**Background**

Many homes heat with a floor-standing, chimney-flued gas boiler in a cellar or utility room with no power socket. A boiler maker needs a complete gas burner assembly for such a boiler: burner, pilot, thermostatic gas control and front plate, delivered as one unit that a fitter can put in alone. Volume is 20,000 a year.

**Goals**

- Heat input of 12.5 to 15.5 kW on natural gas at 20 mbar.
- Lighting and running without mains power. Holding the control for lighting takes at most 40 N.
- Water temperature adjustable over at least 45 to 85 °C and held within a 15 K band. The burner must not linger at a flame too low to burn steadily.
- Gas shuts by itself within 60 s if the flame fails or flue gas spills at the boiler front. Relighting is blocked until the safety shut-off has closed.
- The flame can be seen with the boiler closed.
- Works cost of at most 80 euros.

**Constraints**

- The boiler front has four M5 fixings, 204 mm apart across and 90 mm up.
- Free room: 300 mm deep behind the boiler front and 100 mm before it; from 30 mm below the lower fixings to 290 mm above them; 250 mm wide.
- Mass of at most 3.5 kg, so that one person can hold the unit in place while screwing it on.
- The supply pipe comes from the right, seen from in front of the boiler, and ends in a G1/2 male thread (ISO 228).
- The boiler's water pocket has a 9 mm bore, 100 mm deep.
- Gas parts work at up to 50 mbar and in air of up to 80 °C, and are leak-tested at 150 mbar.
- Pressure test points to EN 13611 for the supply and for the burner.
- The control survives a 100 N push and 2 N m against its end stops.

# The design

## What 14 kW asks of the gas path

I aim for 14 kW with 13 mbar at the jets, which leaves 7 mbar for the control. At 13 mbar, natural gas leaves a jet at about 60 m/s. Ten 1.0 mm bores pass 7.85 mm² × 60 m/s × 0.87 = 0.41 L/s; at 34 MJ/m³ that is 13.9 kW.

Pressure hardly loads the castings: 150 mbar on the largest valve room, 30 mm across, is 11 N. The user's hand loads more. A 100 N push on the knob acts 37 mm forward and 24 mm sideways of the point where the valve's pipe leaves the manifold.

## Main choices

| Question | Chosen | Rejected, and why |
|---|---|---|
| Burner bars | Pressed sheet blades | Cast iron: ten 0.5 mm shells weigh about 0.4 kg. With 3 mm walls they reach about 2.2 kg, and the unit passes 3.5 kg |
| Feed to each blade | Two jets from the middle | One jet at the front saves the cross tube, but needs a 132 mm² throat. At the present 8 mm width that is at least 16.5 mm tall instead of 11.3, and the blade grows |
| Gas control | Safety valve, tap and thermostat in one casting | Three valves in line: three housings and more gas joints, against the cost aim |
| Flame proof | Thermocouple and magnet | Ionisation sensing needs electronics and a supply |

## Five blades and their air

Each blade is two stainless shells round a drawn port channel, 228 mm long and 54 mm high. Flutes in the shells meet ribs on the channel and leave ports 1.3 mm wide. One 8.8 mm pitch gives 7.4 mm²; 24 pitches, two sides and five blades give 17.8 cm², and about 20 cm² with the ends. The load is then 0.7 kW/cm². Four blades would also work, at nearly 0.9; I take five for lower flames; that leaves less margin against flashback, which stays open until tested.

The blades stand at 25.5 mm pitch. Their heads are 11 mm wide, so 14.5 mm stays open for secondary air. Each jet ends 14 mm before its venturi mouth and draws primary air there. A rail and a tray carry the pack; a clamp plate holds one end and a support arm the other.

## Feeding ten jets

The manifold is 16 mm square steel tube with 2 mm walls, mitred and welded. A 2 mm wall is too thin for the injectors' M6 × 0.75 thread, so I braze on 4 mm strips. That makes the thread 6 mm deep, one diameter.

A 15 × 2 mm riser carries the valve. Under the 100 N push it bends at its root with 3.7 N m; over a section modulus of 235 mm³ that is 16 MPa, with 5 MPa of shear from 2.4 N m of twist. With the riser alone, the pilot tube, which carries gas, gives way at an estimated 114 N. So a tab on the front plate's upper edge, 24 mm wide, is screwed to the valve's leg as a stay.

The stay sits 150 mm above the manifold and takes the 3.7 N m as a pull of 25 N. The plate's upper half, reckoned as a beam between the fixings, then gives about 0.4 mm: 0.26 mm in bending and 0.17 mm in twist. Over its height of 99 mm the pilot tube stands 125 MPa × 99² / (6 × 70,000 MPa × 3 mm) = 1.0 mm. Even if the tab bore the whole push, its bend would see 100 N × 10 mm + 25 N × 11 mm = 1.3 N m, or 80 MPa over 16 mm³.

## A pilot that proves itself

The pilot has a 0.4 mm orifice, about 250 W at 20 mbar. It draws air from outside the firebox. One flame port points into the firebox beside the main blades, one at the thermocouple and one at the electrode, whose wire stands 3.25 mm from the hood. The thermocouple holds the safety valve open. A thermal switch behind a 12 mm spill hole breaks the same circuit, so both faults shut the same valve.

## One knob for lighting, locking and setting

The knob turns 250° between stops. A step holds it at off and stops it at pilot, 45°; a push of just over 1 mm clears it. Only at pilot can the knob sink 4.5 mm and open the safety valve.

A rotating distributor uncovers the pilot port first. The main port begins to open at 58° and is clear at 96°. If the knob is turned back while the magnet still holds, a pawl drops into a notch below 22° and locks the dial until the safety disc shuts.

The knob spring gives 1.5 N/mm and is squeezed by 10 mm at rest: 15 N, and 22 N when pressed. With about 8 N of seal drag and 4 N from the safety disc's spring, holding takes 34 N.

## Holding the water temperature without current

A liquid-filled bellows moves a closure by 0.04 mm/K. The knob shifts the bellows through a 48:18 gear pair and a 1.75 mm pitch screw. From 96° to 250° that is 154/360 × 48/18 × 1.75 = 2.0 mm, or 50 K: 40 to 90 °C.

A plain throttling closure would pass through flames too low to burn steadily. Here a piston throttles to a minimum set by a 1.8 mm bypass, about 40 % by estimate. Then a small magnet snaps a rubber-faced disc shut. An over-centre lever would do the same with more pivots. The snap point scatters with magnet and springs, so the steel seat is pressed to depth on a flow bench, with 0.8 mm of adjustment either way.

## Pieces and processes at 20,000 a year

| Pieces | Material | Process and what it asks |
|---|---|---|
| Front plate, arm, clamp plate, feet | DC01, 2 mm, painted | Blanking, bending; holes clear of bends |
| Manifold, riser, collar | S235 | Sawing, bending, turning, welding, brazing; seats tapped after welding |
| Blade shells, channels, hood | 304, 0.5 mm | Pressing; sloped walls, flat flanges for spot welds |
| Rail, tray, pilot plate and holder | 430, 1 and 1.5 mm | Blanking, folding |
| Pilot body | 304 | Turning |
| Pilot tube | Aluminium 3003 | Bending; copper would do, but costs more |
| Valve body | Aluminium A380 | Die casting with 1.5° draft; seats machined |
| Valve cover | Zinc | Die casting |
| Injectors, spindle, closure, adjusters, fittings | Brass | Turning; thread reliefs |
| Distributor, gear | Acetal | Moulding; distributor face cut flat |
| Shroud, knob | ABS, PA6 | Moulding with draft |
| Gasket | Nitrile, 1 mm | Steel-rule die |
| Springs | Stainless | Coiling |

Bought: magnet unit, thermocouple, interrupter, thermal switch, bellows with an 8 × 90 mm bulb, igniter, electrode, strainer, O-rings, sealing rings and screws.

## Order of assembly

1. Weld the manifold and riser, with the union nut on the pipe before the collar is brazed. Tap the seats, blow out the chips, weld on the end caps, paint, and fit the injectors.
2. Screw the manifold to the front plate. Slide on the welded blade pack; fit clamp screw and support arm.
3. Fit pilot, sight shutter and thermal switch.
4. Build the valve, close it with gasket and cover, set the snap seat, mesh the gear, and add shroud and knob.
5. Fit the pilot tube to the pilot, lay the gasket on the riser and set the valve on both. Tighten the union nut and screw the valve's leg to the front plate's tab, whose slot takes up differences in height. Only then tighten the pilot tube's nuts, so that a difference in depth does not bend the tube, and connect the leads. Leak-test and fire.

## Check against the brief

| Target | Verdict |
|---|---|
| 12.5–15.5 kW at 20 mbar | Met by calculation, 13.9 kW |
| No mains power | Met: piezo igniter, thermocouple and liquid-filled bellows need none |
| Holding force 40 N | To be tested; 34 N calculated, which leaves 6 N for working the igniter latch |
| 45–85 °C | Not yet shown. 40–90 °C calculated, but the liquid in bellows and capillary shifts this as the air warms toward 80 °C; the drift has to be measured against the 5 K to spare at each end |
| 15 K band, no lingering low flame | Both to be tested. Low flame already missed in part: the knob can be left between 58° and 64° |
| Shut-off in 60 s, relight lock | Shut-off to be tested. Relight lock missed in part: it acts only once the knob is turned back below 22°, and the igniter can spark before that. A latch must allow sparks only during the first full press of the knob after off; it takes room in the shroud, and a failed lighting starts again from off |
| Flame visible | Met, 30 mm sight hole with shutter |
| 80 euros | Not costed; pieces, bought parts and assembly have to be priced before release. The single valve casting, stock-tube manifold and aluminium pilot tube serve it |
| Fixings | Met, 204 × 90 mm |
| Room | Met: 270 of 300 mm behind; about 86 of 100 mm before, at the spark lead; 25 of 30 mm below and 259 of 290 mm above the lower fixings; 222 of 250 mm wide |
| 3.5 kg | To be weighed; estimate 2.9 kg |
| G1/2 supply, water pocket | Met: G1/2 female thread on the right; 8 × 90 mm bulb for the 9 × 100 mm pocket |
| 50 mbar, 80 °C, 150 mbar leak test | To be tested |
| Test points | Met: 9 mm across, 10 mm long, 1 mm bore |
| 100 N and 2 N m on the knob | To be tested. Push: by estimate the stay lets the pilot tube bend by 0.4 mm of the 1.0 mm that it stands. Twist: estimated limit 2.6 N m (stop), a thin margin |

Weak spots; those that name a change, a test or an answer from the buyer stay open until it is in:

- There is no pressure regulator. At 25 mbar the input rises to 13.9 × √(25/20) = 15.5 kW, at 50 mbar to 22 kW. Either the buyer confirms a supply regulated to 20 mbar, or a regulator must go before the inlet. The rate screw leaves only about 14 mm² open.
- Port loading is at the low end, so flashback needs testing at minimum rate.
- The pilot's axis lies 26 mm beside that of the last blade and 16 mm above its top, so lighting of the main burner needs testing.
- The minimum rate is a fixed drilling. With cold water, a knob left between 58° and 64° gives less than that. A detent must throw the dial out of this range; its width and force have to be worked out, also for when the piston throttles.
- The valve's stay is not made for the torque of a pipe joint. The fitter must hold the inlet adapter while tightening the supply pipe.
- The pilot has no filter of its own; the inlet gauze has 0.2 mm mesh before a 0.4 mm orifice.
- Behind the plate, the outer pilot screw stands out 2.5 mm and the shutter's pivot screw 4 mm; the boiler's seal must clear both, which the buyer has yet to confirm.
- With the knob at off, the closure's overtravel is used up at 110 °C at the bulb. I need the pocket's highest temperature from the buyer; if it is hotter, the closure must get more travel.
- The snap seat can only be pushed upward; overshoot costs a new seat.

To the buyer: the model that follows does not yet have the igniter latch or the dial's detent. Both concern gas safety, so the unit cannot be released until they are drawn and tested.

design.py (build123d, millimetres) builds the pieces and their assembly, and ends with product, the parts list, where each made piece names the folder of its shop programs. Its other words: bodies: what moves as one, the first standing still; joins: how the copies of a body hold; joints: a tree, each at 0 in the pose drawn; after: joints that move first; holds_by: the pair that keeps a setting, or hand, or load; flexible: thin and springy; stops: copies that meet at the end of a range; couples: gears, screws, belts and cables; followers: pushed along until they touch; springs: their two ends; cables: drawn only; order: each copy with the way it comes from, and how far; show: about six seconds of the product at work; stands: false if it is held, hung or bolted down; mounted: what a wall, door or bench holds; part_of: the larger machine; yearly: how many are made in a year; spec: the ratings, loads, sizes and flows of such a product. Part 1 of 3:

FILE: design.py
"""Atmospheric gas burner unit, 14 kW: five blades, manifold, pilot and single-knob thermostatic valve."""
from functools import cache
from math import acos, atan2, cos, degrees, radians, sin, tan

from build123d import *


UP = (Align.CENTER, Align.CENTER, Align.MIN)
DOWN = (Align.CENTER, Align.CENTER, Align.MAX)
X, Y, Z, NX, NY, NZ = (1, 0, 0), (0, 1, 0), (0, 0, 1), (-1, 0, 0), (0, -1, 0), (0, 0, -1)

# Threads: diameter, pitch. G3/8 and G1/2 are to ISO 228.
G38, G12, G12_DRILL = (16.662, 1.337), (20.955, 1.814), 19.1
M3, M4, M25 = (3, 0.5), (4, 0.7), (2.5, 0.45)
JET_THREAD, TAP_THREAD, TUBE_THREAD = (6, 0.75), (8, 1), (10, 1)
SET_THREAD, CAP_THREAD, MAGNET_THREAD, NEEDLE_THREAD, COUPLE_THREAD = (12, 1.75), (16, 1), (20, 1.5), (5, 0.5), (9, 1)
CLEAR3, CLEAR4, TAPPING_HOLE = 3.4, 4.5, 3.2
CORD, GROOVE_W, GROOVE_DEEP, RUN = 1.5, 2, 1.3, 0.03  # O-rings, greased and squeezed by 13 %; radial play of what carries them
# Aluminium sealing rings to DIN 7603 A, on spot faces under the screwed-in gas fittings: bore, outside, thickness
JET_RING, PORT_RING, MAGNET_RING, TAP_RING, SCREW_RING = (6.2, 10, 1), (17.2, 21, 1.5), (20.2, 24, 1.5), (8.2, 12, 1), (4.2, 8, 1)

# Front plate: its firebox face is y = 0
PLATE_W, PLATE_H, PLATE_T, PLATE_R = 222, 150, 2, 3
FIXINGS, FIXING_D = [(x, z) for x in (-102, 102) for z in (25, 115)], 5.5
PILOT_X, PILOT_Z, PILOT_PITCH = 65, 70, 16
SLOT_L, SLOT_W, PILOT_SCREWS = 55, 20, 70
SIGHT_Z, SIGHT_D, AIR_Z, AIR_D = 100, 30, 50, 12.5
SPILL_Z, SPILL_D, SWITCH_SCREWS = 60, 12, 24
NOTCH_W, NOTCH_H = 26, 28
STAY_X, STAY_TOP, STAY_SLOT = (-54, -30), 171, 2  # tab that holds the valve's leg
SHUTTER_R, SHUTTER_ARM, SHUTTER_EAR, SHUTTER_T, SHUTTER_SWING = 17.5, 20, 6, 1, 30
PIVOT_D, PIVOT_L, SHUTTER_HOLE, WAVE_T = 5.5, 1.6, 5.7, 0.8  # shoulder screw to DIN 923 and its wave washer
SWITCH_L, SWITCH_W, SWITCH_H, SWITCH_T = 40, 24, 13.5, 1.5  # bracket of the thermal switch

# Blades
BLADES, BLADE_PITCH, BLADE_X, BLADE_Y = 5, 25.5, -63, -156
BLADE_XS = [BLADE_X + i * BLADE_PITCH for i in range(BLADES)]
BLADE_L, BLADE_H, BLADE_T, BLADE_R = 228, 54, 0.5, 22
DEPTH, SLOPE, DRAW_R = 5, 40, 1.5  # pressed passages; walls lean SLOPE off the pull
SLIP = 0.1  # play of a pressed piece before it is tacked
JET_Z, VENTURI_SINK = 15, 2
VENTURI = [(22, 1), (32, 7.5), (37, 7.5), (46, 6), (52, 6), (78, 6.8), (88, 6.8)]  # along the blade, radius
BULB_X, BULB_R = 92, 17.5
CHAMBER = [(-9, 43), (35, 28.5), (78, 24), (92, 24), (92, 39), (78, 43)]
HEAD_L, HEAD_Z = 221, 39
FLUTES, FLUTE_PITCH, FLUTE_W, FLUTE_DEEP, FLUTE_Z = 24, 8.8, 4, 0.8, 44.5
CHANNEL_L, CHANNEL_H, RIB_H, RIB_W, RIB_L = 214, 9.5, 0.5, 3.4, 5.5
CHANNEL_W = 2 * (DEPTH - FLUTE_DEEP - RIB_H)
BRACKET_AT, BRACKET_Z, BRACKET_T = 65, 34, 0.8
BRACKET_L, BRACKET_W, BRACKET_WEB, BRACKET_H = 61, 14, 40, 4.2
LIP_L, LIP_GAP, LIP_OUT, LIP_NOTCH = 34, 16.4, (6, 3.5), (10.5, 7)  # lower and upper lip; notch: place, width

# Rail, tray and support arm
RAIL_T, RAIL_W, RAIL_H, RAIL_TOP, RAIL_X = 1, 34, 10, 31, (-74, 60)
RAIL_TAB_W, RAIL_TAB_H, RAIL_SCREWS, RAIL_SCREW_Z = 28, 16, 15, 22
TRAY_W, TRAY_H, TRAY_Z, TRAY_X, ARCH_STEP = 70, 6, 1, (-76, 47), 25
TAB_Y, TAB_W, TAB_H, CLAMP_SCREW_Z = -24.5, 12, 16, 11
CLAMP_W, CLAMP_H, CLAMP_Z, CLAMP_SLOT = 25, 24, 4, 8
ARM_L, ARM_W, ARM_FOOT, ARM_Z = 172, 26, 22, 19
ARM_SCREWS = [(RAIL_X[1] + 14, ARM_Z + dz) for dz in (-7, 7)]

# Manifold and riser
TUBE, TUBE_WALL, TUBE_R = 16, 2, 2.5
SIDE_X, HEADER_Y, HEADER_END, CROSS_END = -86, -PLATE_T - TUBE / 2, 22, 48
SQUARE = {"type": "box", "w": TUBE, "h": TUBE, "wall": TUBE_WALL, "r": TUBE_R}
END_CAP, END_CAP_R, CORNER = 14, 1.5, 1
FOOT, FOOT_HOLES = 34, [(-12, 12.5), (-12, -12.5)]
RISER_X, RISER_Y, RISER_D, RISER_WALL, RISER_R = -30, 46, 15, 2, 24
FEET = [(-63, 1), (17, -1)]
FOOT_SCREWS = [(x + side * dx, FOOT / 2 + dz) for x, side in FEET for dx, dz in FOOT_HOLES]
JET_D, JET_HEX, JET_HEX_L, JET_L, JET_STUB, JET_RELIEF = 1.0, 9, 5, 8, 7.5, 1.2  # 1.4 kW each with 13 mbar at the jet
STRIP_L, STRIP_W, STRIP_T = 114, 10, 4  # gives the injectors a thread one diameter deep
STRIP_X, STRIP_HOLES = BLADE_XS[BLADES // 2], [x - BLADE_XS[BLADES // 2] for x in BLADE_XS]
UNION_HEX, UNION_L, UNION_LIP = 24, 17, 2.5
COLLAR_D, COLLAR_T, COLLAR_L, GAS_BORE = 18.4, 3, 6, 9
NIPPLE_L, NIPPLE_KEY, STUB_L, WASHER_T, WASHER_GAP = 16.5, 10, 10, 2, 1.7
ADAPTER_HEX, ADAPTER_L, ADAPTER_NECK, ADAPTER_BORE = 24, 17.5, (22, 2.5), 10
ADAPTER_DEEP, UNDERCUT = 14, (21.2, 3)  # takes a G1/2 stud to ISO 1179, or R1/2

# Pilot; along its axis from the pilot plate toward the flame
PILOT_PLATE_L, PILOT_PLATE_W, PILOT_T = 84, 23, 1.5
HOLDER_L, HOLDER_W, HOLDER_AT, ELECTRODE_SCREW = 48, 17, 14.5, (9.5, 5)
PILOT_REAR, PILOT_DS, PILOT_STEPS = 26, (13, 15, 12, 10, 9), (19, 29, 35)
PILOT_BORE, PILOT_AIR_D, PILOT_AIR_AT, COUPLE_TAIL = 5, 3.5, -6, 5
HOOD_L, HOOD_FAN, HOOD_NECK, HOOD_PORT, HOOD_DOME = 49, 12, 8, 34, 38
PIPE_D, PIPE_WALL, PIPE_R = 6, 1, 18
SOCKET_TAP, SOCKET_DRILL, SOCKET_DEEP, SOCKET_D, SOCKET_L, OLIVE_D, OLIVE_L = 9.4, 9, 11, 6.2, 3, 8, 5  # 6 mm compression joint
SEAT = (OLIVE_D - SOCKET_D) / 2
NUT_HEX, NUT_HEX_L, NUT_L = 11, 7, 18
ORIFICE_D, ORIFICE_L, ORIFICE_NOSE = 0.4, 4.5, 3  # 250 W at 20 mbar

# Valve body, from its lower left front corner
VALVE = Vector(-56, 12, 155)
BODY_L, BODY_W, BODY_H, BODY_LEFT, BODY_RIGHT, LEG_H, CAST_DRAFT = 85, 47, 74, 12, 82, 43, 1.5
KNOB_AT, STAT_AT, OUTLET_AT = (50, 23), (RISER_X - VALVE.X, RISER_Y - VALVE.Y), (73, 8)
LEG_X, PORT_X, INLET_X, PORT_Y, SPARE_Y, PORT_Z, PORT_R, SPOT = 1, 2.5, 4.5, 13, 35, 25.5, 11.5, 0.5
CAP_Z, CROSS_Z, CROSS_D, PILOT_WAY_Z, TAP_Y, TAP_Z, NEEDLE_Y = 52, 47, 7, 48.5, 49, 18.5, 30
DISC_D, DISC_Z, SAFETY_Z, SAFETY_BORE, SAFETY_LIP = 30, 58, 44, 9, 0.7
WAY_R, MAIN_ANGLE, PILOT_ANGLE, MAIN_D, PILOT_D, GALLERY_D, BALL_D = 10, -105, -48, 6.5, 3.2, 8, 4
STAT_D, STAT_Z, GUIDE_D, GUIDE_MOUTH, THROTTLE_D, THROTTLE_Z = 18, 61.5, 14, 15, 12, 43
ROOM_D, ROOM_Z, BAND_D, BAND_Z = 14, 38.5, 15, (24, 28.5)  # room of the snap disc, and the bore that its seat is pressed into
BAND_FLOOR = BAND_Z[1] + 0.8  # the seat goes in low and is pushed up on the flow bench, until the disc snaps shut from the minimum rate
COVER_SCREWS, POST_AT, PEG_AT = [(44.5, 4.5), (76, 14), (69, 41), (44, 43), (31, 19.5)], (19, 19), (77, 27)
GASKET_T, GASKET_GAP, COVER_T = 1, 0.8, 2.2
GASKET_ROOM, GASKET_SHIFT = 21, 0.9  # hole round the closure's rim, with room for the rubber to bulge; set off from the sealing web
COVER_Z = BODY_H + GASKET_GAP
COVER_TOP = COVER_Z + COVER_T
TAP_D, TAP_HEX, TAP_HEX_L, TAP_L, TAP_STUB, TAP_BORE = 9, 12, 4, 14, 6.5, 1  # inlet and outlet test nipples to EN 13611
# Adjusters: the gallery cap's cone sets 13 mbar at the jets, drawn for a 20 mbar supply; the pilot needle is drawn open. Lifts off their seats
CAP_D, CAP_T, CAP_GAP, CAP_BORE, CAP_LAND, CAP_DEEP, CAP_LIFT = 21, 4.5, 1.5, 17, 5.7, 19, 0.85
NEEDLE_BORE, NEEDLE_LAND, NEEDLE_DEEP, NEEDLE_SEAT, NEEDLE_LIFT = 7, 5.5, 17.5, 2.5, 1

# Valve works, heights in the valve body. The main port opens from 58 to 96 degrees; from there to full the gas shuts at 40 to 90 C
PILOT_TURN, FULL_TURN, PUSH, STEP = 45, 250, 4.5, 1
SPINDLE_D, SPINDLE_FLAT, DRIVE_FLAT, ROD_D, FLANGE_D = 8, 2.8, 2, 3.5, 12
ROD_Z, DRIVE_Z, FLANGE_Z, SEAL_Z, FLAT_Z, SPINDLE_TOP = 46.2, 62.5, (79, 81), 88, 91, 121
DISC_T, DISC_GAP, DISC_HUB, PAD_EDGE = 2, 5, 12, -28
# A step in the cover stops the washer's lug at pilot and holds it at off; a short push takes it past
LUG_T, LUG_R, LUG_HALF = 2, (9.5, 12.5), 10
# Interlock: the pawl stands on the safety disc. While the magnet holds that down, the pawl drops into a notch
# below LOCK_TURN, before the pilot goes out, and keeps the dial there until the disc has shut and lifted it
PAWL_ANGLE, LOCK_TURN, PAWL_T, PAWL_R, PAWL_CLEAR, PAWL_DROP, PAWL_TOP = -143, 22, 1.5, 10, 0.4, 2, 62.7
POCKET_AT, POCKET_D, POCKET_TOP, FLAT_TURN = 4.9, 3, 68.5, PAWL_ANGLE - 90
BOSS_Z, TOWER_Z, RIM_STOP, SLOT_ANGLE, MAGNET_FLOOR, MAGNET_Z = 92, (83, 90.5), 79.3, 45, 24, SPOT - MAGNET_RING[2]
MODULE, GEAR_TEETH, PINION_TEETH, GEAR_BACKLASH, PINION_BACKLASH = 0.8, 48, 18, 0.12, 0.05
GEAR_Z, GEAR_HUB_TOP, PINION_Z, SETTING_Z = (94.4, 97.4), 101.7, (91.5, 97.4), 78.5
MESH = degrees(atan2(STAT_AT[1] - KNOB_AT[1], STAT_AT[0] - KNOB_AT[0]))
SETTING_TURN = FULL_TURN * GEAR_TEETH / PINION_TEETH
SETTING_LIFT, HEAT_TRAVEL = SETTING_TURN / 360 * SET_THREAD[1], 3
LAND_Z, LAND_SEAL_Z, CUP_Z, CUP_D, RIM_Z, RIM_D = 50.5, 55, 58, 11.5, (73, 74.5), 17.5
# Thermostat: over the last 10 K the closure's piston throttles from 90 % to the 40 % that its bypass lets through. Below it the snap disc
# floats between two springs, until its magnet (2.5 N when shut) pulls it the last 0.3 mm onto the steel seat; 6 K cooler it tears off
PISTON_Z, NECK_D, BYPASS_D, BYPASS_AT, STEM_D, STEM_Z, STEM_HOLE = (42.4, 43.9), 6, 1.8, 4.3, 3.5, (36, 49.5), 12.5
SEAT_D, SEAT_Z, SEAT_FLOOR, SEAT_CUP, WINDOW_D, WINDOW_Z = 10, 30, 17.5, 12.5, 4.5, 21
SEAT_SEAL, SNAP_TOP, SNAP_MAGNET, AIR_GAP, SNAP_LIFT = (5, 12, 1), 32.4, (4, 3), 0.3, 3.2
KNOB_SPRING = dict(wire=1.2, outer=18, active_coils=2.5, free_length=22, fitted_length=FLANGE_Z[0] - LUG_T - DISC_Z - DISC_GAP - DISC_T)
PAWL_SPRING = dict(wire=0.2, outer=2.8, active_coils=8, free_length=11, fitted_length=POCKET_TOP - PAWL_TOP)
STAT_SPRING = dict(wire=1.3, outer=17.4, active_coils=3, free_length=24, fitted_length=RIM_Z[0] - STAT_Z)
SNAP_SPRING = dict(wire=0.7, outer=6.4, active_coils=6, free_length=13.4, fitted_length=PISTON_Z[0] - SNAP_TOP)
LIFT_SPRING = dict(wire=0.6, outer=7, active_coils=10, free_length=29.7, fitted_length=SEAT_Z - 1 - SEAT_FLOOR)

# Shroud, knob and igniter
SHROUD_X, SHROUD_Y, SHROUD_Z, SHROUD_WALL, MOULD_DRAFT = (2, 103), (-2, 49), (40, 104), 2, 1
SKIRT_Z, SHOULDER_Z, RING_D, RING_H = 61, 44, 47, 5
IGNITER_AT, IGNITER_D, IGNITER_STROKE = (92.5, 20), 13, 8
KNOB_D, KNOB_Z, KNOB_WALL, KNOB_GROOVES = 43.5, (109, 128), 2.4, 12
KNOB_DISH, KNOB_WELL, WELL_Z, KNOB_CAP_D = 127.4, 9, SPINDLE_TOP + 2, 13  # the cap hides the knob's screw
# The knob's feeler meets the shroud's stop at off and at full heat, and sinks through its slot at pilot only
FEELER_R, FEELER_ANGLES, FEELER_GAP, SLOT_PLAY, STOP_H = (12.6, 15), (55, 125), STEP + 0.5, 4, 5

# Levels of the union and the run of the pilot tube
NIPPLE_END = VALVE.Z + SPOT - PORT_RING[2] - NIPPLE_L
RISER_TOP = NIPPLE_END - WASHER_GAP - COLLAR_T
SOCKET_Y = PLATE_T + PILOT_REAR
PIPE_START = VALVE + (*OUTLET_AT, SOCKET_DEEP + SOCKET_L)
PIPE_RUN = [tuple(PIPE_START), (PIPE_START.X, PIPE_START.Y, 118), (PIPE_START.X, 68, PILOT_Z), (PILOT_X, 68, PILOT_Z),
            (PILOT_X, SOCKET_Y - SOCKET_DEEP - SOCKET_L, PILOT_Z)]


def polar(radius, angle, centre=(0, 0)):
    return centre[0] + radius * cos(radians(angle)), centre[1] + radius * sin(radians(angle))


MAIN_AT, PILOT_PORT_AT = polar(WAY_R, MAIN_ANGLE, KNOB_AT), polar(WAY_R, PILOT_ANGLE, KNOB_AT)


def turned(profile, hexagon=0):
    """A solid of revolution from (radius, z) corners, from hexagon bar if its size is given."""
    with BuildPart() as part:
        with BuildSketch(Plane.XZ):
            Polygon(*profile, align=None)
        revolve(axis=Axis.Z)
        if hexagon:
            with BuildSketch():
                RegularPolygon(hexagon / 2, 6, major_radius=False)
            extrude(amount=100, both=True, mode=Mode.INTERSECT)
    return part.part


def drilled(d, depth, point=118):
    """The room that a drill leaves below z = 0; point 180 is flat."""
    return turned([(0, 1), (d / 2, 1), (d / 2, -depth), (0, -depth - d / 2 / tan(radians(point / 2)))])


def tapped(thread, depth, drill, drill_depth, point=118):
    return drilled(thread[0], depth, 180).fuse(drilled(drill, drill_depth, point))


def male_end(thread, length):
    """Corners of a threaded stub below a shoulder at z = 0: chamfer, thread, relief."""
    r, root, relief = thread[0] / 2, round(thread[0] / 2 - 0.7 * thread[1], 2), max(round(1.6 * thread[1], 1), 1.2)
    return [(root, -length), (r, r - root - length), (r, -relief), (root, -relief), (root, 0)]


def hexagon_corners(size, z0, z1):
    """Corners of a hexagon's blank, chamfered at 30 degrees at both ends."""
    r, rise = size / 2 - 0.2, 0.06 * size
    return [(r, z0), (r + rise / tan(radians(30)), z0 + rise), (r + rise / tan(radians(30)), z1 - rise), (r, z1)]


def bent(points, t):
    """Section of sheet along a centre line, bent to an inside radius of one thickness."""
    with BuildSketch() as section:
        with BuildLine():
            FilletPolyline(*points, radius=1.5 * t)
        trace(line_width=t)
    return section.sketch


def sector(inner, outer, start, end):
    with BuildSketch() as sketch:
        with BuildLine():
            CenterArc((0, 0), outer, start, end - start)
            Line(polar(outer, end), polar(inner, end))
            CenterArc((0, 0), inner, end, start - end)
            Line(polar(inner, start), polar(outer, start))
        make_face()
    return sketch.sketch


def flatted(d, flat):
    """A round with one flat toward +y."""
    with BuildSketch() as sketch:
        Circle(d / 2)
        with Locations((0, flat)):
            Rectangle(d, d, align=(Align.CENTER, Align.MIN), mode=Mode.SUBTRACT)
    return sketch.sketch


def gear_outline(teeth, backlash):
    """Involute teeth at 20 degrees, the first on +x."""
    pitch = MODULE * teeth / 2
    base, root, tip = pitch * cos(radians(20)), pitch - 1.25 * MODULE, pitch + MODULE
    involute = lambda r: degrees(tan(acos(base / r)) - acos(base / r))
    half = lambda r: 90 / teeth - degrees(backlash / 2 / pitch) + involute(pitch) - involute(max(r, base))
    start = max(root, base)
    radii = [start + (tip - start) * k / 4 for k in range(5)]
    with BuildSketch() as sketch:
        with BuildLine():
            for a in [360 * k / teeth for k in range(teeth)]:
                for side in (-1, 1):
                    Spline(*[polar(r, a + side * half(r)) for r in radii])
                    if root < base:
                        Line(polar(root, a + side * half(root)), polar(base, a + side * half(root)))
                CenterArc((0, 0), tip, a - half(tip), 2 * half(tip))
                CenterArc((0, 0), root, a + half(root), 360 / teeth - 2 * half(root))
        make_face()
    return sketch.sketch


# ---- Frame

PLATE_TAPS = [(PILOT_X, SIGHT_Z + SHUTTER_ARM, M4), *[(PILOT_X + s * PILOT_SCREWS / 2, PILOT_Z, M4) for s in (-1, 1)],
              *[(s * SWITCH_SCREWS / 2, SPILL_Z, M3) for s in (-1, 1)]]
PLATE_HOLES = [*[(x, z, FIXING_D) for x, z in FIXINGS], (PILOT_X, SIGHT_Z, SIGHT_D), (0, SPILL_Z, SPILL_D),
               *[(PILOT_X + i * PILOT_PITCH, AIR_Z, AIR_D) for i in (-1, 0, 1)], *[(x, z, CLEAR4) for x, z in FOOT_SCREWS + ARM_SCREWS]]

def make_front_plate():
    with BuildPart() as part:
        with BuildSketch() as outline:
            Rectangle(PLATE_W, PLATE_H, align=(Align.CENTER, Align.MIN))
            with Locations((RISER_X, 0)):
                Rectangle(NOTCH_W, 2 * NOTCH_H, mode=Mode.SUBTRACT)
            fillet(outline.vertices(), PLATE_R)
            with Locations((PILOT_X, PILOT_Z)):
                SlotOverall(SLOT_L, SLOT_W, mode=Mode.SUBTRACT)
            for x, y, d in PLATE_HOLES + [(x, y, thread[0]) for x, y, thread in PLATE_TAPS]:
                with Locations((x, y)):
                    Circle(d / 2, mode=Mode.SUBTRACT)
        extrude(amount=PLATE_T)
        step, face = PLATE_H + 2 * PLATE_T, 1.5 * PLATE_T - VALVE.Y
        with BuildSketch(Plane.YZ.offset(STAY_X[0])):  # the valve's stay steps out from the upper edge
            add(bent([(PLATE_H - PLATE_R, PLATE_T / 2), (step, PLATE_T / 2), (step, face), (STAY_TOP, face)], PLATE_T))
        extrude(amount=STAY_X[1] - STAY_X[0])
        fillet(part.edges().filter_by(Axis.Z).group_by(Axis.Y)[-1], PLATE_R)
        with BuildSketch(Plane.XY.offset(face)):
            with Locations(STAY_HOLE):
                SlotCenterToCenter(STAY_SLOT, CLEAR4, rotation=90)
        extrude(amount=PLATE_T, both=True, mode=Mode.SUBTRACT)
    return part.part


SHUTTER_LEAN = degrees(acos((SHUTTER_R - SHUTTER_EAR) / SHUTTER_ARM))


def make_shutter():
    with BuildPart() as part:
        with BuildSketch():
            with BuildLine():
                ear = CenterArc((0, 0), SHUTTER_EAR, 90 - SHUTTER_LEAN, 2 * SHUTTER_LEAN)
                disc = CenterArc((0, -SHUTTER_ARM), SHUTTER_R, 90 + SHUTTER_LEAN, 360 - 2 * SHUTTER_LEAN)
                Line(ear @ 1, disc @ 0)
                Line(disc @ 1, ear @ 0)
            make_face()
            Circle(SHUTTER_HOLE / 2, mode=Mode.SUBTRACT)
        extrude(amount=SHUTTER_T)
    return part.part


def make_switch_bracket():
    y, z = (SWITCH_W - SWITCH_T) / 2, -SWITCH_T / 2
    with BuildPart() as part:
        with BuildSketch(Plane.YZ):
            add(bent([(-y, -SWITCH_H), (-y, z), (y, z), (y, -SWITCH_H)], SWITCH_T))
        extrude(amount=SWITCH_L / 2, both=True)
        Hole(SPILL_D / 2)
        with GridLocations(SWITCH_SCREWS, 0, 2, 1):
            Hole(CLEAR3 / 2)
    return part.part

def make_support_arm():
    """The foot lies on z = 0, the arm rises along z from x = 0."""
    t = PLATE_T
    with BuildPart() as part:
        with BuildSketch(Plane.XZ):
            add(bent([(ARM_FOOT, t / 2), (t / 2, t / 2), (t / 2, ARM_L)], t))
        extrude(amount=ARM_W / 2, both=True)
        fillet(part.edges().filter_by(Axis.X).group_by(Axis.Z)[-1] + part.edges().filter_by(Axis.Z).group_by(Axis.X)[-1], PLATE_R)
        with Locations(*[(x - RAIL_X[1], z - ARM_Z) for x, z in ARM_SCREWS]):
            Hole(CLEAR4 / 2)
        with BuildSketch(Plane.YZ):
            with Locations((RAIL_SCREW_Z - ARM_Z, -BLADE_Y)), GridLocations(0, RAIL_SCREWS, 1, 2):
                Circle(CLEAR4 / 2)
        extrude(amount=t, mode=Mode.SUBTRACT)
    return part.part


# ---- Manifold

def square_tube(length, mitre_start, mitre_end):
    """Along x from 0; a mitre of 1 lengthens the +y side at that end, -1 the -y side."""
    h = TUBE / 2
    with BuildPart() as part:
        with BuildSketch(Plane.YZ.offset(-TUBE)):
            RectangleRounded(TUBE, TUBE, TUBE_R)
            RectangleRounded(TUBE - 2 * TUBE_WALL, TUBE - 2 * TUBE_WALL, TUBE_R - TUBE_WALL, mode=Mode.SUBTRACT)
        extrude(amount=length + 2 * TUBE)
        with BuildSketch():
            Polygon((mitre_start * TUBE, -TUBE), (length - mitre_end * TUBE, -TUBE), (length + mitre_end * TUBE, TUBE), (-mitre_start * TUBE, TUBE), align=None)
        extrude(amount=h + 1, both=True, mode=Mode.INTERSECT)
    return part.part


def make_header_tube():
    with BuildPart() as part:
        add(square_tube(HEADER_END - SIDE_X, 1, 0))
        with Locations(Plane((RISER_X - SIDE_X, TUBE / 2, 0), z_dir=(0, 1, 0))):
            Hole(GAS_BORE / 2, TUBE_WALL + 1)
    return part.part


def make_side_tube():
    return square_tube(HEADER_Y - BLADE_Y, -1, -1)


def make_cross_tube():
    with BuildPart() as part:
        add(square_tube(CROSS_END - SIDE_X, -1, 0))
        with Locations(*[Plane((x - SIDE_X, 0, 0), z_dir=(0, 1, 0)) for x in BLADE_XS]):
            Hole(JET_THREAD[0] / 2)
    return part.part


def make_jet_strip():
    with BuildPart() as part:
        Box(STRIP_L, STRIP_W, STRIP_T)
        with Locations(*[(x, 0) for x in STRIP_HOLES]):
            Hole(JET_THREAD[0] / 2)
    return part.part


def make_end_cap():
    with BuildPart() as part:
        with BuildSketch():
            RectangleRounded(END_CAP, END_CAP, END_CAP_R)
        extrude(amount=PLATE_T)
    return part.part


def make_foot():
    with BuildPart() as part:
        with BuildSketch():
            RectangleRounded(FOOT, FOOT, CORNER)
            with Locations(*FOOT_HOLES):
                Circle(M4[0] / 2, mode=Mode.SUBTRACT)
        extrude(amount=PLATE_T / 2, both=True)
    return part.part


CLAMP_HOLE = (-TAB_Y - TUBE / 2, CLAMP_SCREW_Z - CLAMP_Z)


def make_clamp_plate():
    with BuildPart() as part:
        with BuildSketch():
            RectangleRounded(CLAMP_W, CLAMP_H, CORNER, align=Align.MIN)
            with Locations((CLAMP_HOLE[0], CLAMP_HOLE[1] + CLAMP_SLOT / 2)):
                SlotCenterToCenter(CLAMP_SLOT, CLEAR4, rotation=90, mode=Mode.SUBTRACT)
        extrude(amount=PLATE_T)
    return part.part


def pipe(points, d, wall, radius):
    with BuildPart() as part:
        with BuildLine() as path:
            FilletPolyline(*points, radius=radius)
        with BuildSketch(Plane(points[0], z_dir=Vector(points[1]) - Vector(points[0]))):
            Circle(d / 2)
            Circle(d / 2 - wall, mode=Mode.SUBTRACT)
        sweep(path=path.wire())
    return part.part


RISER_RUN = [(0, 0, 0), (0, RISER_Y + PLATE_T, 0), (0, RISER_Y + PLATE_T, RISER_TOP - JET_Z)]


def make_riser():
    return pipe(RISER_RUN, RISER_D, RISER_WALL, RISER_R)


SPIGOT_R = RISER_D / 2 - RISER_WALL - 0.05
COLLAR = [(SPIGOT_R - 0.4, -COLLAR_L), (SPIGOT_R, 0.4 - COLLAR_L), (SPIGOT_R, 0), (COLLAR_D / 2, 0), (COLLAR_D / 2, COLLAR_T)]


def make_riser_collar():
    return turned([(GAS_BORE / 2, -COLLAR_L), *COLLAR, (GAS_BORE / 2, COLLAR_T)])


UNION_TAP, UNION_HOLE = UNION_L - UNION_LIP - 3, RISER_D + 0.5


def make_union_nut():
    """G1/2; z = 0 is its mouth."""
    with BuildPart() as part:
        add(turned([(0, -UNION_L), *hexagon_corners(UNION_HEX, -UNION_L, 0), (0, 0)], UNION_HEX))
        add(tapped(G12, UNION_TAP, G12_DRILL, UNION_L - UNION_LIP, 180), mode=Mode.SUBTRACT)
        Hole(UNION_HOLE / 2)
    return part.part


JET_BORE = (3, JET_STUB + JET_HEX_L)
INJECTOR = [*male_end(JET_THREAD, JET_STUB), *hexagon_corners(JET_HEX, 0, JET_HEX_L), (3, JET_HEX_L), (2, JET_L)]


def make_injector():
    with BuildPart() as part:
        add(turned([(0, -JET_STUB), *INJECTOR, (0, JET_L)], JET_HEX))
        with Locations(Location((0, 0, -JET_STUB), (180, 0, 0))):
            add(drilled(*JET_BORE), mode=Mode.SUBTRACT)
        Hole(JET_D / 2)
    return part.part


# ---- Blades

@cache
def blade_form(t):
    """All that lies under the shell's inner (t = 0) or outer face: x along the blade, y up, z out of the seam."""
    grow, run = t * tan(radians(45 - SLOPE / 2)), DEPTH * tan(radians(SLOPE))
    with BuildPart() as half:  # return chamber, end bulb and venturi
        with BuildSketch(Plane.XY.offset(t)):
            Polygon(*CHAMBER, align=None)
            if t:
                offset(amount=grow, kind=Kind.INTERSECTION)
        extrude(amount=DEPTH, taper=SLOPE)
        fillet(half.edges().group_by(Axis.Z)[-1], DRAW_R + t)
        with BuildPart() as bulb:
            with Locations((BULB_X, BLADE_R, t)):
                Cone(BULB_R + grow, BULB_R + grow - run, DEPTH, align=UP)
            fillet(bulb.edges().group_by(Axis.Z)[-1], 3 * DRAW_R + t)
        with BuildSketch(Plane((0, JET_Z, -VENTURI_SINK), x_dir=(1, 0, 0), z_dir=(0, 0, 1))):
            Polygon((VENTURI[0][0], 0), *[(x, r + t) for x, r in VENTURI], (VENTURI[-1][0], 0), align=None)
        revolve(axis=Axis((0, JET_Z, -VENTURI_SINK), (1, 0, 0)))
    with BuildPart() as head:  # fluted port head, running out past the top edge
        with BuildSketch(Plane.XY.offset(t)):
            with Locations((0, HEAD_Z - grow)):
                RectangleRounded(HEAD_L + 2 * grow, BLADE_H + 9 - HEAD_Z + 2 * grow, 6.5 + grow, align=(Align.CENTER, Align.MIN))
        extrude(amount=DEPTH, taper=SLOPE)
        fillet(head.edges().group_by(Axis.Z)[-1], DRAW_R + t)
        narrow = t * tan(radians(22.5))
        with BuildSketch(Plane.XY.offset(DEPTH + t)):
            with Locations((0, FLUTE_Z + 12)), GridLocations(FLUTE_PITCH, 0, FLUTES, 1):
                SlotOverall(24 - 2 * narrow, FLUTE_W - 2 * narrow, rotation=90)
        extrude(amount=-FLUTE_DEEP, taper=45, mode=Mode.SUBTRACT)
    with BuildPart() as form:
        with Locations((0, BLADE_H / 2 + 3, t)):
            Box(BLADE_L + 30, BLADE_H + 40, 15 + t, align=DOWN)
        add([half.part, half.part.mirror(Plane.YZ), head.part])
    return form.part


def make_blade_shell():
    with BuildPart() as part:
        with BuildSketch(Plane.XY.offset(-1)) as outline:
            Rectangle(BLADE_L, BLADE_H, align=(Align.CENTER, Align.MIN))
            fillet(outline.vertices().group_by(Axis.Y)[0], BLADE_R)
            RectangleRounded(TRAY_W + 2 * SLIP, 2 * ARCH_STEP, 1, mode=Mode.SUBTRACT)
            RectangleRounded(RAIL_W + 2 * SLIP, 2 * (RAIL_TOP + SLIP), 2 * RAIL_T, mode=Mode.SUBTRACT)
        extrude(amount=2 * DEPTH)
        add(blade_form(BLADE_T), mode=Mode.INTERSECT)
        add(blade_form(0), mode=Mode.SUBTRACT)
    return part.part


@cache
def channel_form(t):
    """The port channel filled to its outer (t = 0) or inner face; z = 0 is the top of the blade."""
    narrow = t * tan(radians(22.5))
    with BuildPart() as form:
        with BuildSketch(Plane.XY.offset(t - CHANNEL_H)):
            SlotOverall(CHANNEL_L - 2 * t, CHANNEL_W - 2 * t)
        extrude(amount=CHANNEL_H + 6 - t)
        fillet(form.edges().group_by(Axis.Z)[0], 3 - t)
        with BuildSketch(Plane.XZ.offset(CHANNEL_W / 2 - t)):
            with GridLocations(FLUTE_PITCH, 0, FLUTES, 1):
                SlotOverall(2 * RIB_L - 2 * narrow, RIB_W - 2 * narrow, rotation=90)
        ribs = extrude(amount=RIB_H, taper=45)
        mirror(ribs, Plane.XZ)
    return form.part


def make_port_channel():
    with BuildPart() as part:
        add(channel_form(0))
        add(channel_form(BLADE_T), mode=Mode.SUBTRACT)
        split(bisect_by=Plane.XY, keep=Keep.BOTTOM)
    return part.part


def lip_edge(out):
    """Free edge of a side bracket's lip: along the bracket, and out from the web."""
    at, w = LIP_NOTCH
    right = [(at - w / 2, out), (at, max(out - 3.5, 2)), (at + w / 2, out), (LIP_L / 2, out)]
    return [(-x, z) for x, z in reversed(right)] + right


BRACKET_BORE, BRACKET_HOLES = 4.5, [(x * (BRACKET_L / 2 - 3.5), y * 3.5, 1.5) for x in (-1, 1) for y in (-1, 1)]


def make_side_bracket():
    t = BRACKET_T
    x, z, y = (BRACKET_WEB - t) / 2, BRACKET_H - t / 2, (LIP_GAP + t) / 2
    with BuildPart() as part:
        with BuildSketch(Plane.XZ):
            add(bent([(-BRACKET_L / 2, t / 2), (-x, t / 2), (-x, z), (x, z), (x, t / 2), (BRACKET_L / 2, t / 2)], t))
        extrude(amount=BRACKET_W / 2, both=True)
        ends = part.edges().filter_by(Axis.Z).group_by(Axis.X)
        fillet(ends[0] + ends[-1], 2)
        for side, out in zip((-1, 1), LIP_OUT):
            with BuildPart():
                with BuildSketch(Plane.YZ):
                    add(bent([(0, z), (side * y, z), (side * y, BRACKET_H + out)], t))
                extrude(amount=LIP_L / 2, both=True)
                with BuildSketch(Plane.XZ):
                    Polygon((-LIP_L / 2, 0), *[(a, BRACKET_H + b) for a, b in lip_edge(out)], (LIP_L / 2, 0), align=None)
                extrude(amount=LIP_GAP, both=True, mode=Mode.INTERSECT)
        for *at, d in [(0, 0, BRACKET_BORE), *BRACKET_HOLES]:
            with Locations(tuple(at)):
                Hole(d / 2)
    return part.part


def make_rail():
    """z = 0 is its top."""
    t, y, x = RAIL_T, (RAIL_W - RAIL_T) / 2, RAIL_X[1] - RAIL_T / 2
    with BuildPart() as part:
        with BuildSketch(Plane.YZ.offset(RAIL_X[0])):
            add(bent([(-y, -RAIL_H), (-y, -t / 2), (y, -t / 2), (y, -RAIL_H)], t))
        extrude(amount=RAIL_X[1] - RAIL_X[0] - 4 * t)
        with BuildSketch(Plane.XZ):
            add(bent([(x - 10, -t / 2), (x, -t / 2), (x, -RAIL_TAB_H)], t))
        extrude(amount=RAIL_TAB_W / 2, both=True)
        with Locations(Plane.YZ.offset(x)), Locations((0, RAIL_SCREW_Z - RAIL_TOP)), GridLocations(RAIL_SCREWS, 0, 2, 1):
            Hole(TAPPING_HOLE / 2, t)
    return part.part


def make_tray():
    """z = 0 is its underside."""
    t, y, x = RAIL_T, (TRAY_W - RAIL_T) / 2, TRAY_X[0] + RAIL_T / 2
    with BuildPart() as part:
        with BuildSketch(Plane.YZ.offset(TRAY_X[1])):
            add(bent([(-y, TRAY_H), (-y, t / 2), (y, t / 2), (y, TRAY_H)], t))
        extrude(amount=TRAY_X[0] - TRAY_X[1] + 3 * t)
        with BuildSketch(Plane.XZ.offset(-TAB_Y)):
            add(bent([(x + 10, t / 2), (x, t / 2), (x, TAB_H)], t))
        extrude(amount=TAB_W / 2, both=True)
        with Locations(Plane.YZ.offset(x)), Locations((TAB_Y, CLAMP_SCREW_Z - TRAY_Z)):
            Hole(TAPPING_HOLE / 2, t)
    return part.part


# ---- Pilot

PILOT_PLATE_HOLES = [(-PILOT_PITCH, 0, 13), (0, 0, PILOT_DS[0] + 0.1), (PILOT_PITCH, 0, 10), *[(s * PILOT_SCREWS / 2, 0, CLEAR4) for s in (-1, 1)]]
HOLDER_HOLES = [(-PILOT_PITCH, 0, 8.2), (0, 0, PILOT_DS[2] + 0.1), (PILOT_PITCH, 0, 6.8)]


def pierced_strip(length, width, holes):
    with BuildPart() as part:
        with BuildSketch():
            RectangleRounded(length, width, PLATE_R)
            for x, y, d in holes:
                with Locations((x, y)):
                    Circle(d / 2, mode=Mode.SUBTRACT)
        extrude(amount=PILOT_T)
    return part.part


def make_pilot_plate():
    return pierced_strip(PILOT_PLATE_L, PILOT_PLATE_W, PILOT_PLATE_HOLES)


def make_pilot_holder():
    return pierced_strip(HOLDER_L, HOLDER_W, HOLDER_HOLES + [(*ELECTRODE_SCREW, M3[0])])


PILOT_BODY = [(d / 2, z) for d, *ends in zip(PILOT_DS, (-PILOT_REAR, 0, HOLDER_AT, *PILOT_STEPS), (0, HOLDER_AT, *PILOT_STEPS)) for z in ends]


def make_pilot_body():
    with BuildPart() as part:
        add(turned([(0, -PILOT_REAR), *PILOT_BODY, (0, PILOT_STEPS[-1])]))
        Hole(PILOT_BORE / 2)
        with Locations(Location((0, 0, -PILOT_REAR), (180, 0, 0))):
            add(tapped(TUBE_THREAD, SOCKET_TAP, SOCKET_DRILL, SOCKET_DEEP + ORIFICE_L, 180), mode=Mode.SUBTRACT)
        with Locations(Plane((0, 0, PILOT_AIR_AT), z_dir=(0, 1, 0))):
            Hole(PILOT_AIR_D / 2)
    return part.part


def olive_seat():
    """Cone and socket for the 6 mm tube, below z = 0."""
    return drilled(OLIVE_D, 0, 90).fuse(drilled(SOCKET_D, SOCKET_L, 180))


ORIFICE_BORE = (2.5, ORIFICE_L + 1.5)
ORIFICE = [(1.8, -ORIFICE_L - ORIFICE_NOSE), (2.2, 0.4 - ORIFICE_L - ORIFICE_NOSE), (2.2, -ORIFICE_L), (4.4, -ORIFICE_L), (4.4, 0)]


def make_pilot_orifice():
    with BuildPart() as part:
        add(turned([(0, ORIFICE[0][1]), *ORIFICE, (0, 0)]))
        add([olive_seat(), drilled(*ORIFICE_BORE)], mode=Mode.SUBTRACT)
        Hole(ORIFICE_D / 2)
    return part.part


@cache
def hood_form(t):
    """All that lies under the hood's inner (t = 0) or outer face: mixing tube, dome and three flame ports."""
    r = PILOT_DS[-1] / 2 + SLIP / 2 + t
    with BuildPart() as form:
        with BuildSketch():
            with Locations((0, (HOOD_DOME - 5) / 2)):
                SlotCenterToCenter(HOOD_DOME + 5, 2 * r, rotation=90)
            split(bisect_by=Plane.YZ)
        revolve(axis=Axis.Y)
        with Locations((0, HOOD_PORT, -0.5)):
            Cylinder(2 + t, 2 * HOOD_FAN + 8, rotation=(0, 90, 0))
        with Locations((0, HOOD_L - 4, -0.5)):
            Cylinder(2 + t, 16, rotation=(90, 0, 0))
        with Locations((0, HOOD_L / 2 - 2, t)):
            Box(2 * HOOD_FAN + 24, HOOD_L + 30, 10 + t, align=DOWN)
    return form.part


def make_hood_half():
    with BuildPart() as part:
        with BuildSketch(Plane.XY.offset(-1)):
            with BuildLine():
                Polyline((0, 0), (HOOD_NECK, 0), (HOOD_NECK, 10), (HOOD_FAN, HOOD_PORT - 8), (HOOD_FAN, HOOD_L - HOOD_FAN))
                CenterArc((0, HOOD_L - HOOD_FAN), HOOD_FAN, 0, 90)
                mirror(about=Plane.YZ)
            make_face()
        extrude(amount=10)
        add(hood_form(BLADE_T), mode=Mode.INTERSECT)
        add(hood_form(0), mode=Mode.SUBTRACT)
    return part.part


def make_pilot_tube():
    return pipe(PIPE_RUN, PIPE_D, PIPE_WALL, PIPE_R)


NUT_STUB = NUT_L - NUT_HEX_L
TUBE_NUT = [(4.4, -NUT_STUB), (5, 0.6 - NUT_STUB), *male_end(TUBE_THREAD, NUT_STUB)[2:], *hexagon_corners(NUT_HEX, 0, NUT_HEX_L)]


def make_tube_nut():
    return turned([(SOCKET_D / 2, SEAT - NUT_STUB), (OLIVE_D / 2, -NUT_STUB), *TUBE_NUT, (SOCKET_D / 2, NUT_HEX_L)], NUT_HEX)


# ---- Valve

def way(point, outward):
    """Where a hole starts: its z points out of the metal."""
    return Plane(point, z_dir=outward).location


REAR_PORTS = [(KNOB_AT[0], TAP_Z), (STAT_AT[0], TAP_Z), (STAT_AT[0], CROSS_Z)]  # into the inlet room, the outlet and the cross way

# Coring of the casting, by the side that it opens to: mouth, width, height, depth. The two widest are spare ports that stay shut
CORING = {NX: [((LEG_X, SPARE_Y, PORT_Z), 16, 16, 13), ((PORT_X, 25.4, 43.8), 4.6, 27.6, 16)],
          NZ: [((STAT_AT[0], PORT_Y, 0), 16, 16, 16.3), ((57.8, 7.4, 0), 10, 10, 55), ((34.5, 23.5, 0), 6.4, 6.4, 27), ((18, 23.5, 0), 6.4, 6.4, 19)],
          Z: [((64, 6.5, BODY_H), 6.2, 6.2, 16.5), ((37.5, 6.3, BODY_H), 4, 7, 18)],
          Y: [((37, BODY_W, 48.5), 5.4, 14, 27), ((16.7, BODY_W, 45.5), 5.4, 25, 6), ((16.7, BODY_W, 10), 5.4, 15, 5), ((36, BODY_W, 42.5), 7, 31, 6)]}


@cache
def coring(side):
    with BuildPart() as part:
        for mouth, width, height, depth in CORING[side]:
            with BuildSketch(Plane(mouth, x_dir=X if side in (Z, NZ) else Z, z_dir=side)):
                SlotOverall(height, width) if height > width else Circle(width / 2)
            extrude(amount=-depth, taper=CAST_DRAFT)
        if side == Z:
            with BuildSketch(Plane.XY.offset(BODY_H)) as pocket:
                Polygon((15.5, 3.5), (41, 3.5), (41, 6), (32, 15), (27.8, 16), (27.8, 22), (15.5, 22), align=None)
                fillet(pocket.vertices(), 1.5)
            extrude(amount=-12, taper=2 * CAST_DRAFT)
    return part.part

@cache
def valve_blank():
    """The die casting without its bores."""
    kx, ky = KNOB_AT
    with BuildPart() as part:
        walls = [(4.5, [(0, -5), (BODY_RIGHT, -5), (BODY_RIGHT, 58), (BODY_L, 58), (BODY_L, 80), (0, 80)]),  # front wall
                 (ky, [(0, -5), (kx + 13.5, -5), (kx + 13.5, 54.3), (kx + 19.5, 55), (kx + 19.5, 80), (0, 80)]),  # behind it, up to the spindle
                 (BODY_W, [(0, -5), (39, -5), (39, 67), (BODY_L, 67), (BODY_L, 80), (0, 80)]),  # thermostat block and top flange
                 (12.5, [(68.7, -5), (77.4, -5), (77.4, 56), (68.7, 56)]),  # pilot column
                 (13, [(67.9, -5), (78.1, -5), (78.1, 16), (67.9, 16)]),  # its foot, round the tube's socket
                 (15.5, [(60, -5), (66.2, -5), (66.2, 56), (60, 56)]),
                 (6.5, [(60, -5), (76, -5), (76, 80), (60, 80)]),
                 (OUTLET_AT[1], [(60, -5), (81, -5), (81, 14), (60, 14)]),
                 (19.6, [(kx, 44), (BODY_RIGHT, 44), (BODY_RIGHT, 52.8), (kx, 52.8)])]  # pilot cross way
        for depth, outline in walls:
            with BuildSketch(Plane.XZ):
                Polygon(*outline, align=None)
            extrude(amount=-depth, taper=CAST_DRAFT)
        with Locations(KNOB_AT):
            add(turned([(0, 0), (12.5, 0), (12.5, 54.9), (18.5, 55.7), (18.5, BODY_H), (0, BODY_H)]))
        with Locations((BODY_LEFT, 0, 0)):
            Box(BODY_L, BODY_W, BODY_H, align=Align.MIN, mode=Mode.INTERSECT)
        with BuildPart():  # legs and port bosses on the left
            for y in (-0.5, BODY_W + 0.5):
                with BuildSketch(Plane.YZ.offset(BODY_LEFT)):
                    with Locations((y, LEG_H)):
                        Rectangle(10, LEG_H + 5, align=(Align.CENTER, Align.MAX))
                extrude(amount=LEG_X - BODY_LEFT, taper=CAST_DRAFT)
            for x, y in ((INLET_X - SPOT, PORT_Y), (PORT_X, SPARE_Y)):
                with Locations(way((BODY_LEFT, y, PORT_Z), NX)):
                    Cone(PORT_R + 0.3, PORT_R - 0.1, BODY_LEFT - x, align=UP)
            with BuildSketch(Plane.XZ):
                with Locations((LEG_X, 0)):
                    RectangleRounded(30, 60, 5, align=Align.MIN)
            extrude(amount=-BODY_W, mode=Mode.INTERSECT)
        with Locations(way((INLET_X - SPOT, PORT_Y, PORT_Z), NX)):  # room for the inlet's neck
            Cone(PORT_R - 0.5, PORT_R - 0.3, INLET_X - LEG_X, align=UP, mode=Mode.SUBTRACT)
        with Locations(*[way((x, TAP_Y, z), Y) for x, z in REAR_PORTS]):  # bosses of the test nipples and the cross way
            Cone(7, 6.3, 19, align=DOWN)
        with Locations(way((OUTLET_AT[0], NEEDLE_Y, PILOT_WAY_Z), Y)):  # boss of the pilot needle
            Cone(6.2, 5.5, NEEDLE_Y - 4, align=DOWN)
        with BuildPart(mode=Mode.SUBTRACT):  # front pocket, which lays the inlet tube and the spare inlet's boss bare; its roof is flatter
            with BuildSketch(Plane.XY.offset(-1)):
                Polygon((19, 0), (55, 0), (47, 8.5), (40, 12), (19.7, 12), align=None)
            extrude(amount=50)
            with BuildSketch(Plane.YZ):
                Polygon((0, -1), (12, -1), (12, 41.7), (0, 45), align=None)
            extrude(amount=BODY_L, mode=Mode.INTERSECT)
            with Locations((37, PORT_Y, PORT_Z)):
                Cylinder(9, 40, rotation=(0, 90, 0), mode=Mode.SUBTRACT)
            with Locations((STAT_AT[0], PORT_Y)):
                add(turned([(0, -2), (PORT_R, -2), (PORT_R, 15.5), (6, 20.5), (0, 20.5)]), mode=Mode.SUBTRACT)
        for x, z, w, h, deep in [(71.5, 15, 10, 36, 3), (70.5, 59, 5.5, 10, 3.5)]:  # recesses over the pilot column
            with BuildSketch(Plane.XZ):
                with Locations((x, z)):
                    RectangleRounded(w, h, 1)
            extrude(amount=-deep, taper=6, mode=Mode.SUBTRACT)
        with Locations(OUTLET_AT):  # boss of the pilot outlet
            add(turned([(0, 0), (7.6, 0), (7.6, 11), (5, 13.5), (0, 13.5)]))
        with BuildSketch(Plane.XZ.offset(-10)):  # coring over the inlet tube
            with Locations((28.5, 38.1)):
                RectangleRounded(16.5, 7, 1.5)
        extrude(amount=-15, taper=2, mode=Mode.SUBTRACT)
        for side in CORING:
            add(coring(side), mode=Mode.SUBTRACT)
    return part.part


def pawl_notch():
    """Cast into the distributor's seat: room for the pawl from off to LOCK_TURN."""
    corners = [polar(side, angle + 90, polar(r, angle, KNOB_AT)) for angle, side, radii in
               ((PAWL_ANGLE, PAWL_T / 2 + 0.3, (2, PAWL_R + 0.7)), (PAWL_ANGLE - LOCK_TURN, -PAWL_T / 2, (PAWL_R + 0.7, 2))) for r in radii]
    with BuildPart() as part:
        with BuildSketch(Plane.XY.offset(DISC_Z + 1)):
            Polygon(*corners[::-1], align=None)
        extrude(amount=PAWL_CLEAR - PAWL_DROP - 1, taper=CAST_DRAFT)
    return part.part


def safety_relief():
    """Cast round the safety seat, which stands out of it as a narrow lip."""
    lip = SAFETY_BORE / 2 + SAFETY_LIP
    return Pos(*KNOB_AT, SAFETY_Z) * turned([(lip - 0.3, -1), (8.1, -1), (7.7, 1.2), (lip + 0.4, 1.2)])


MAGNET_TAP, PORT_TAP, CAP_TAP, TAP_TAP, SCREW_TAP, NEEDLE_TAP = 12, 11, 13, 11.5, 8.5, 12.5
MAGNET_DRILL, PORT_DRILL, CAP_DRILL, NEEDLE_DRILL, INLET_D, PILOT_WAY_D = 18.5, 15.25, 15, 4.5, 12, 4.5
PORT_DEEP, INLET_DEEP, GALLERY_DEEP, MOUNT_AT = 13.5, 42.5, 38, (9, 10)
STAY_HOLE = (VALVE.X + MOUNT_AT[0], VALVE.Z + MOUNT_AT[1])  # on the front plate's axes
CAP_SINK, NEEDLE_SINK, REAR_DEEP = 6, 7, (18, 13.5, TAP_Y - PORT_Y)
INLET_SPOT, OUTLET_SPOT, MAGNET_SPOT = 2 * PORT_R, PORT_RING[1] + 0.25, MAGNET_RING[1] + 2


def make_valve_body():
    top = lambda at: Location((*at, BODY_H))
    flat = lambda d, depth: drilled(d, depth, 180)
    lead_in = lambda mouth, depth=0: Pos(0, 0, -depth) * drilled(mouth, 0, 60)
    holes = [
        (top(KNOB_AT), [flat(DISC_D, BODY_H - DISC_Z), drilled(SAFETY_BORE, BODY_H - SAFETY_Z)]),
        (top(MAIN_AT), [drilled(MAIN_D, BODY_H - CAP_Z)]),
        (top(PILOT_PORT_AT), [drilled(PILOT_D, BODY_H - PILOT_WAY_Z)]),
        (top(STAT_AT), [flat(STAT_D, BODY_H - STAT_Z), flat(GUIDE_D, BODY_H - THROTTLE_Z), flat(THROTTLE_D, BODY_H - ROOM_Z), lead_in(GUIDE_MOUTH, BODY_H - STAT_Z)]),
        *[(top(at), [tapped(M3, SCREW_TAP, 2.5, SCREW_TAP + 1.5)]) for at in COVER_SCREWS],
        (way((*KNOB_AT, 0), NZ), [flat(MAGNET_SPOT, SPOT), tapped(MAGNET_THREAD, MAGNET_TAP, MAGNET_DRILL, SAFETY_Z, 180)]),
        (way((*STAT_AT, 0), NZ), [flat(OUTLET_SPOT, SPOT), tapped(G38, PORT_TAP, PORT_DRILL, BAND_Z[0], 180), flat(BAND_D, BAND_FLOOR), flat(ROOM_D, ROOM_Z)]),
        (way((*OUTLET_AT, 0), NZ), [tapped(TUBE_THREAD, SOCKET_TAP, SOCKET_DRILL, SOCKET_DEEP, 180), Pos(0, 0, -SOCKET_DEEP) * olive_seat(), drilled(PILOT_WAY_D, PILOT_WAY_Z + 1)]),
        (way((LEG_X, PORT_Y, PORT_Z), NX), [flat(INLET_SPOT, INLET_X - LEG_X)]),
        (way((INLET_X, PORT_Y, PORT_Z), NX), [tapped(G38, PORT_TAP, PORT_DRILL, PORT_DEEP, 180), drilled(INLET_D, INLET_DEEP)]),
        (way((BODY_LEFT, PORT_Y, CAP_Z), NX), [tapped(CAP_THREAD, CAP_TAP, CAP_DRILL, CAP_DEEP, 180), flat(CAP_BORE, CAP_SINK), lead_in(CAP_BORE + 0.6), drilled(GALLERY_D, GALLERY_DEEP)]),
        *[(way((x, TAP_Y, z), Y), [tapped(TAP_THREAD, TAP_TAP, CROSS_D, deep)]) for (x, z), deep in zip(REAR_PORTS, REAR_DEEP)],
        (way((OUTLET_AT[0], NEEDLE_Y, PILOT_WAY_Z), Y), [tapped(NEEDLE_THREAD, NEEDLE_TAP, NEEDLE_DRILL, NEEDLE_DEEP, 180), flat(NEEDLE_BORE, NEEDLE_SINK),
                                                         lead_in(NEEDLE_BORE + 0.8), drilled(NEEDLE_SEAT, NEEDLE_Y - OUTLET_AT[1])]),
        (way((OUTLET_AT[0], 0, PILOT_WAY_Z), NY), [drilled(BALL_D - 0.05, OUTLET_AT[1]), drilled(5.5, 0, 90)]),
        (way((BODY_RIGHT, PILOT_PORT_AT[1], PILOT_WAY_Z), X), [drilled(BALL_D - 0.05, BODY_RIGHT - PILOT_PORT_AT[0] + 1), drilled(5.5, 0, 90)]),
        (way((MOUNT_AT[0], 0, MOUNT_AT[1]), NY), [drilled(M4[0], 5)])]  # tapped through the leg, for the stay
    with BuildPart() as part:
        add(valve_blank())
        for place, tools in holes:
            with Locations(place):
                for tool in tools:
                    add(tool, mode=Mode.SUBTRACT)
        add([pawl_notch(), safety_relief()], mode=Mode.SUBTRACT)
    return part.part


COVER_OUTLINE = [(BODY_LEFT, 0), (BODY_L, 0), (BODY_L - 1.2, BODY_W), (BODY_LEFT, BODY_W)]
GASKET_HOLES = [(*KNOB_AT, DISC_D), (*polar(GASKET_SHIFT, MESH, STAT_AT), GASKET_ROOM), *[(*at, CLEAR3) for at in COVER_SCREWS]]


def make_gasket():
    with BuildPart() as part:
        with BuildSketch():
            Polygon(*COVER_OUTLINE, align=None)
            for x, y, d in GASKET_HOLES:
                with Locations((x, y)):
                    Circle(d / 2, mode=Mode.SUBTRACT)
        extrude(amount=GASKET_T)
    return part.part


POST_TOP, POST_TAP, POST_DRILL, PEG_TOP = SHROUD_Z[1] - 6, 7, 2.05, SHROUD_Z[1] + RING_H - SHROUD_WALL
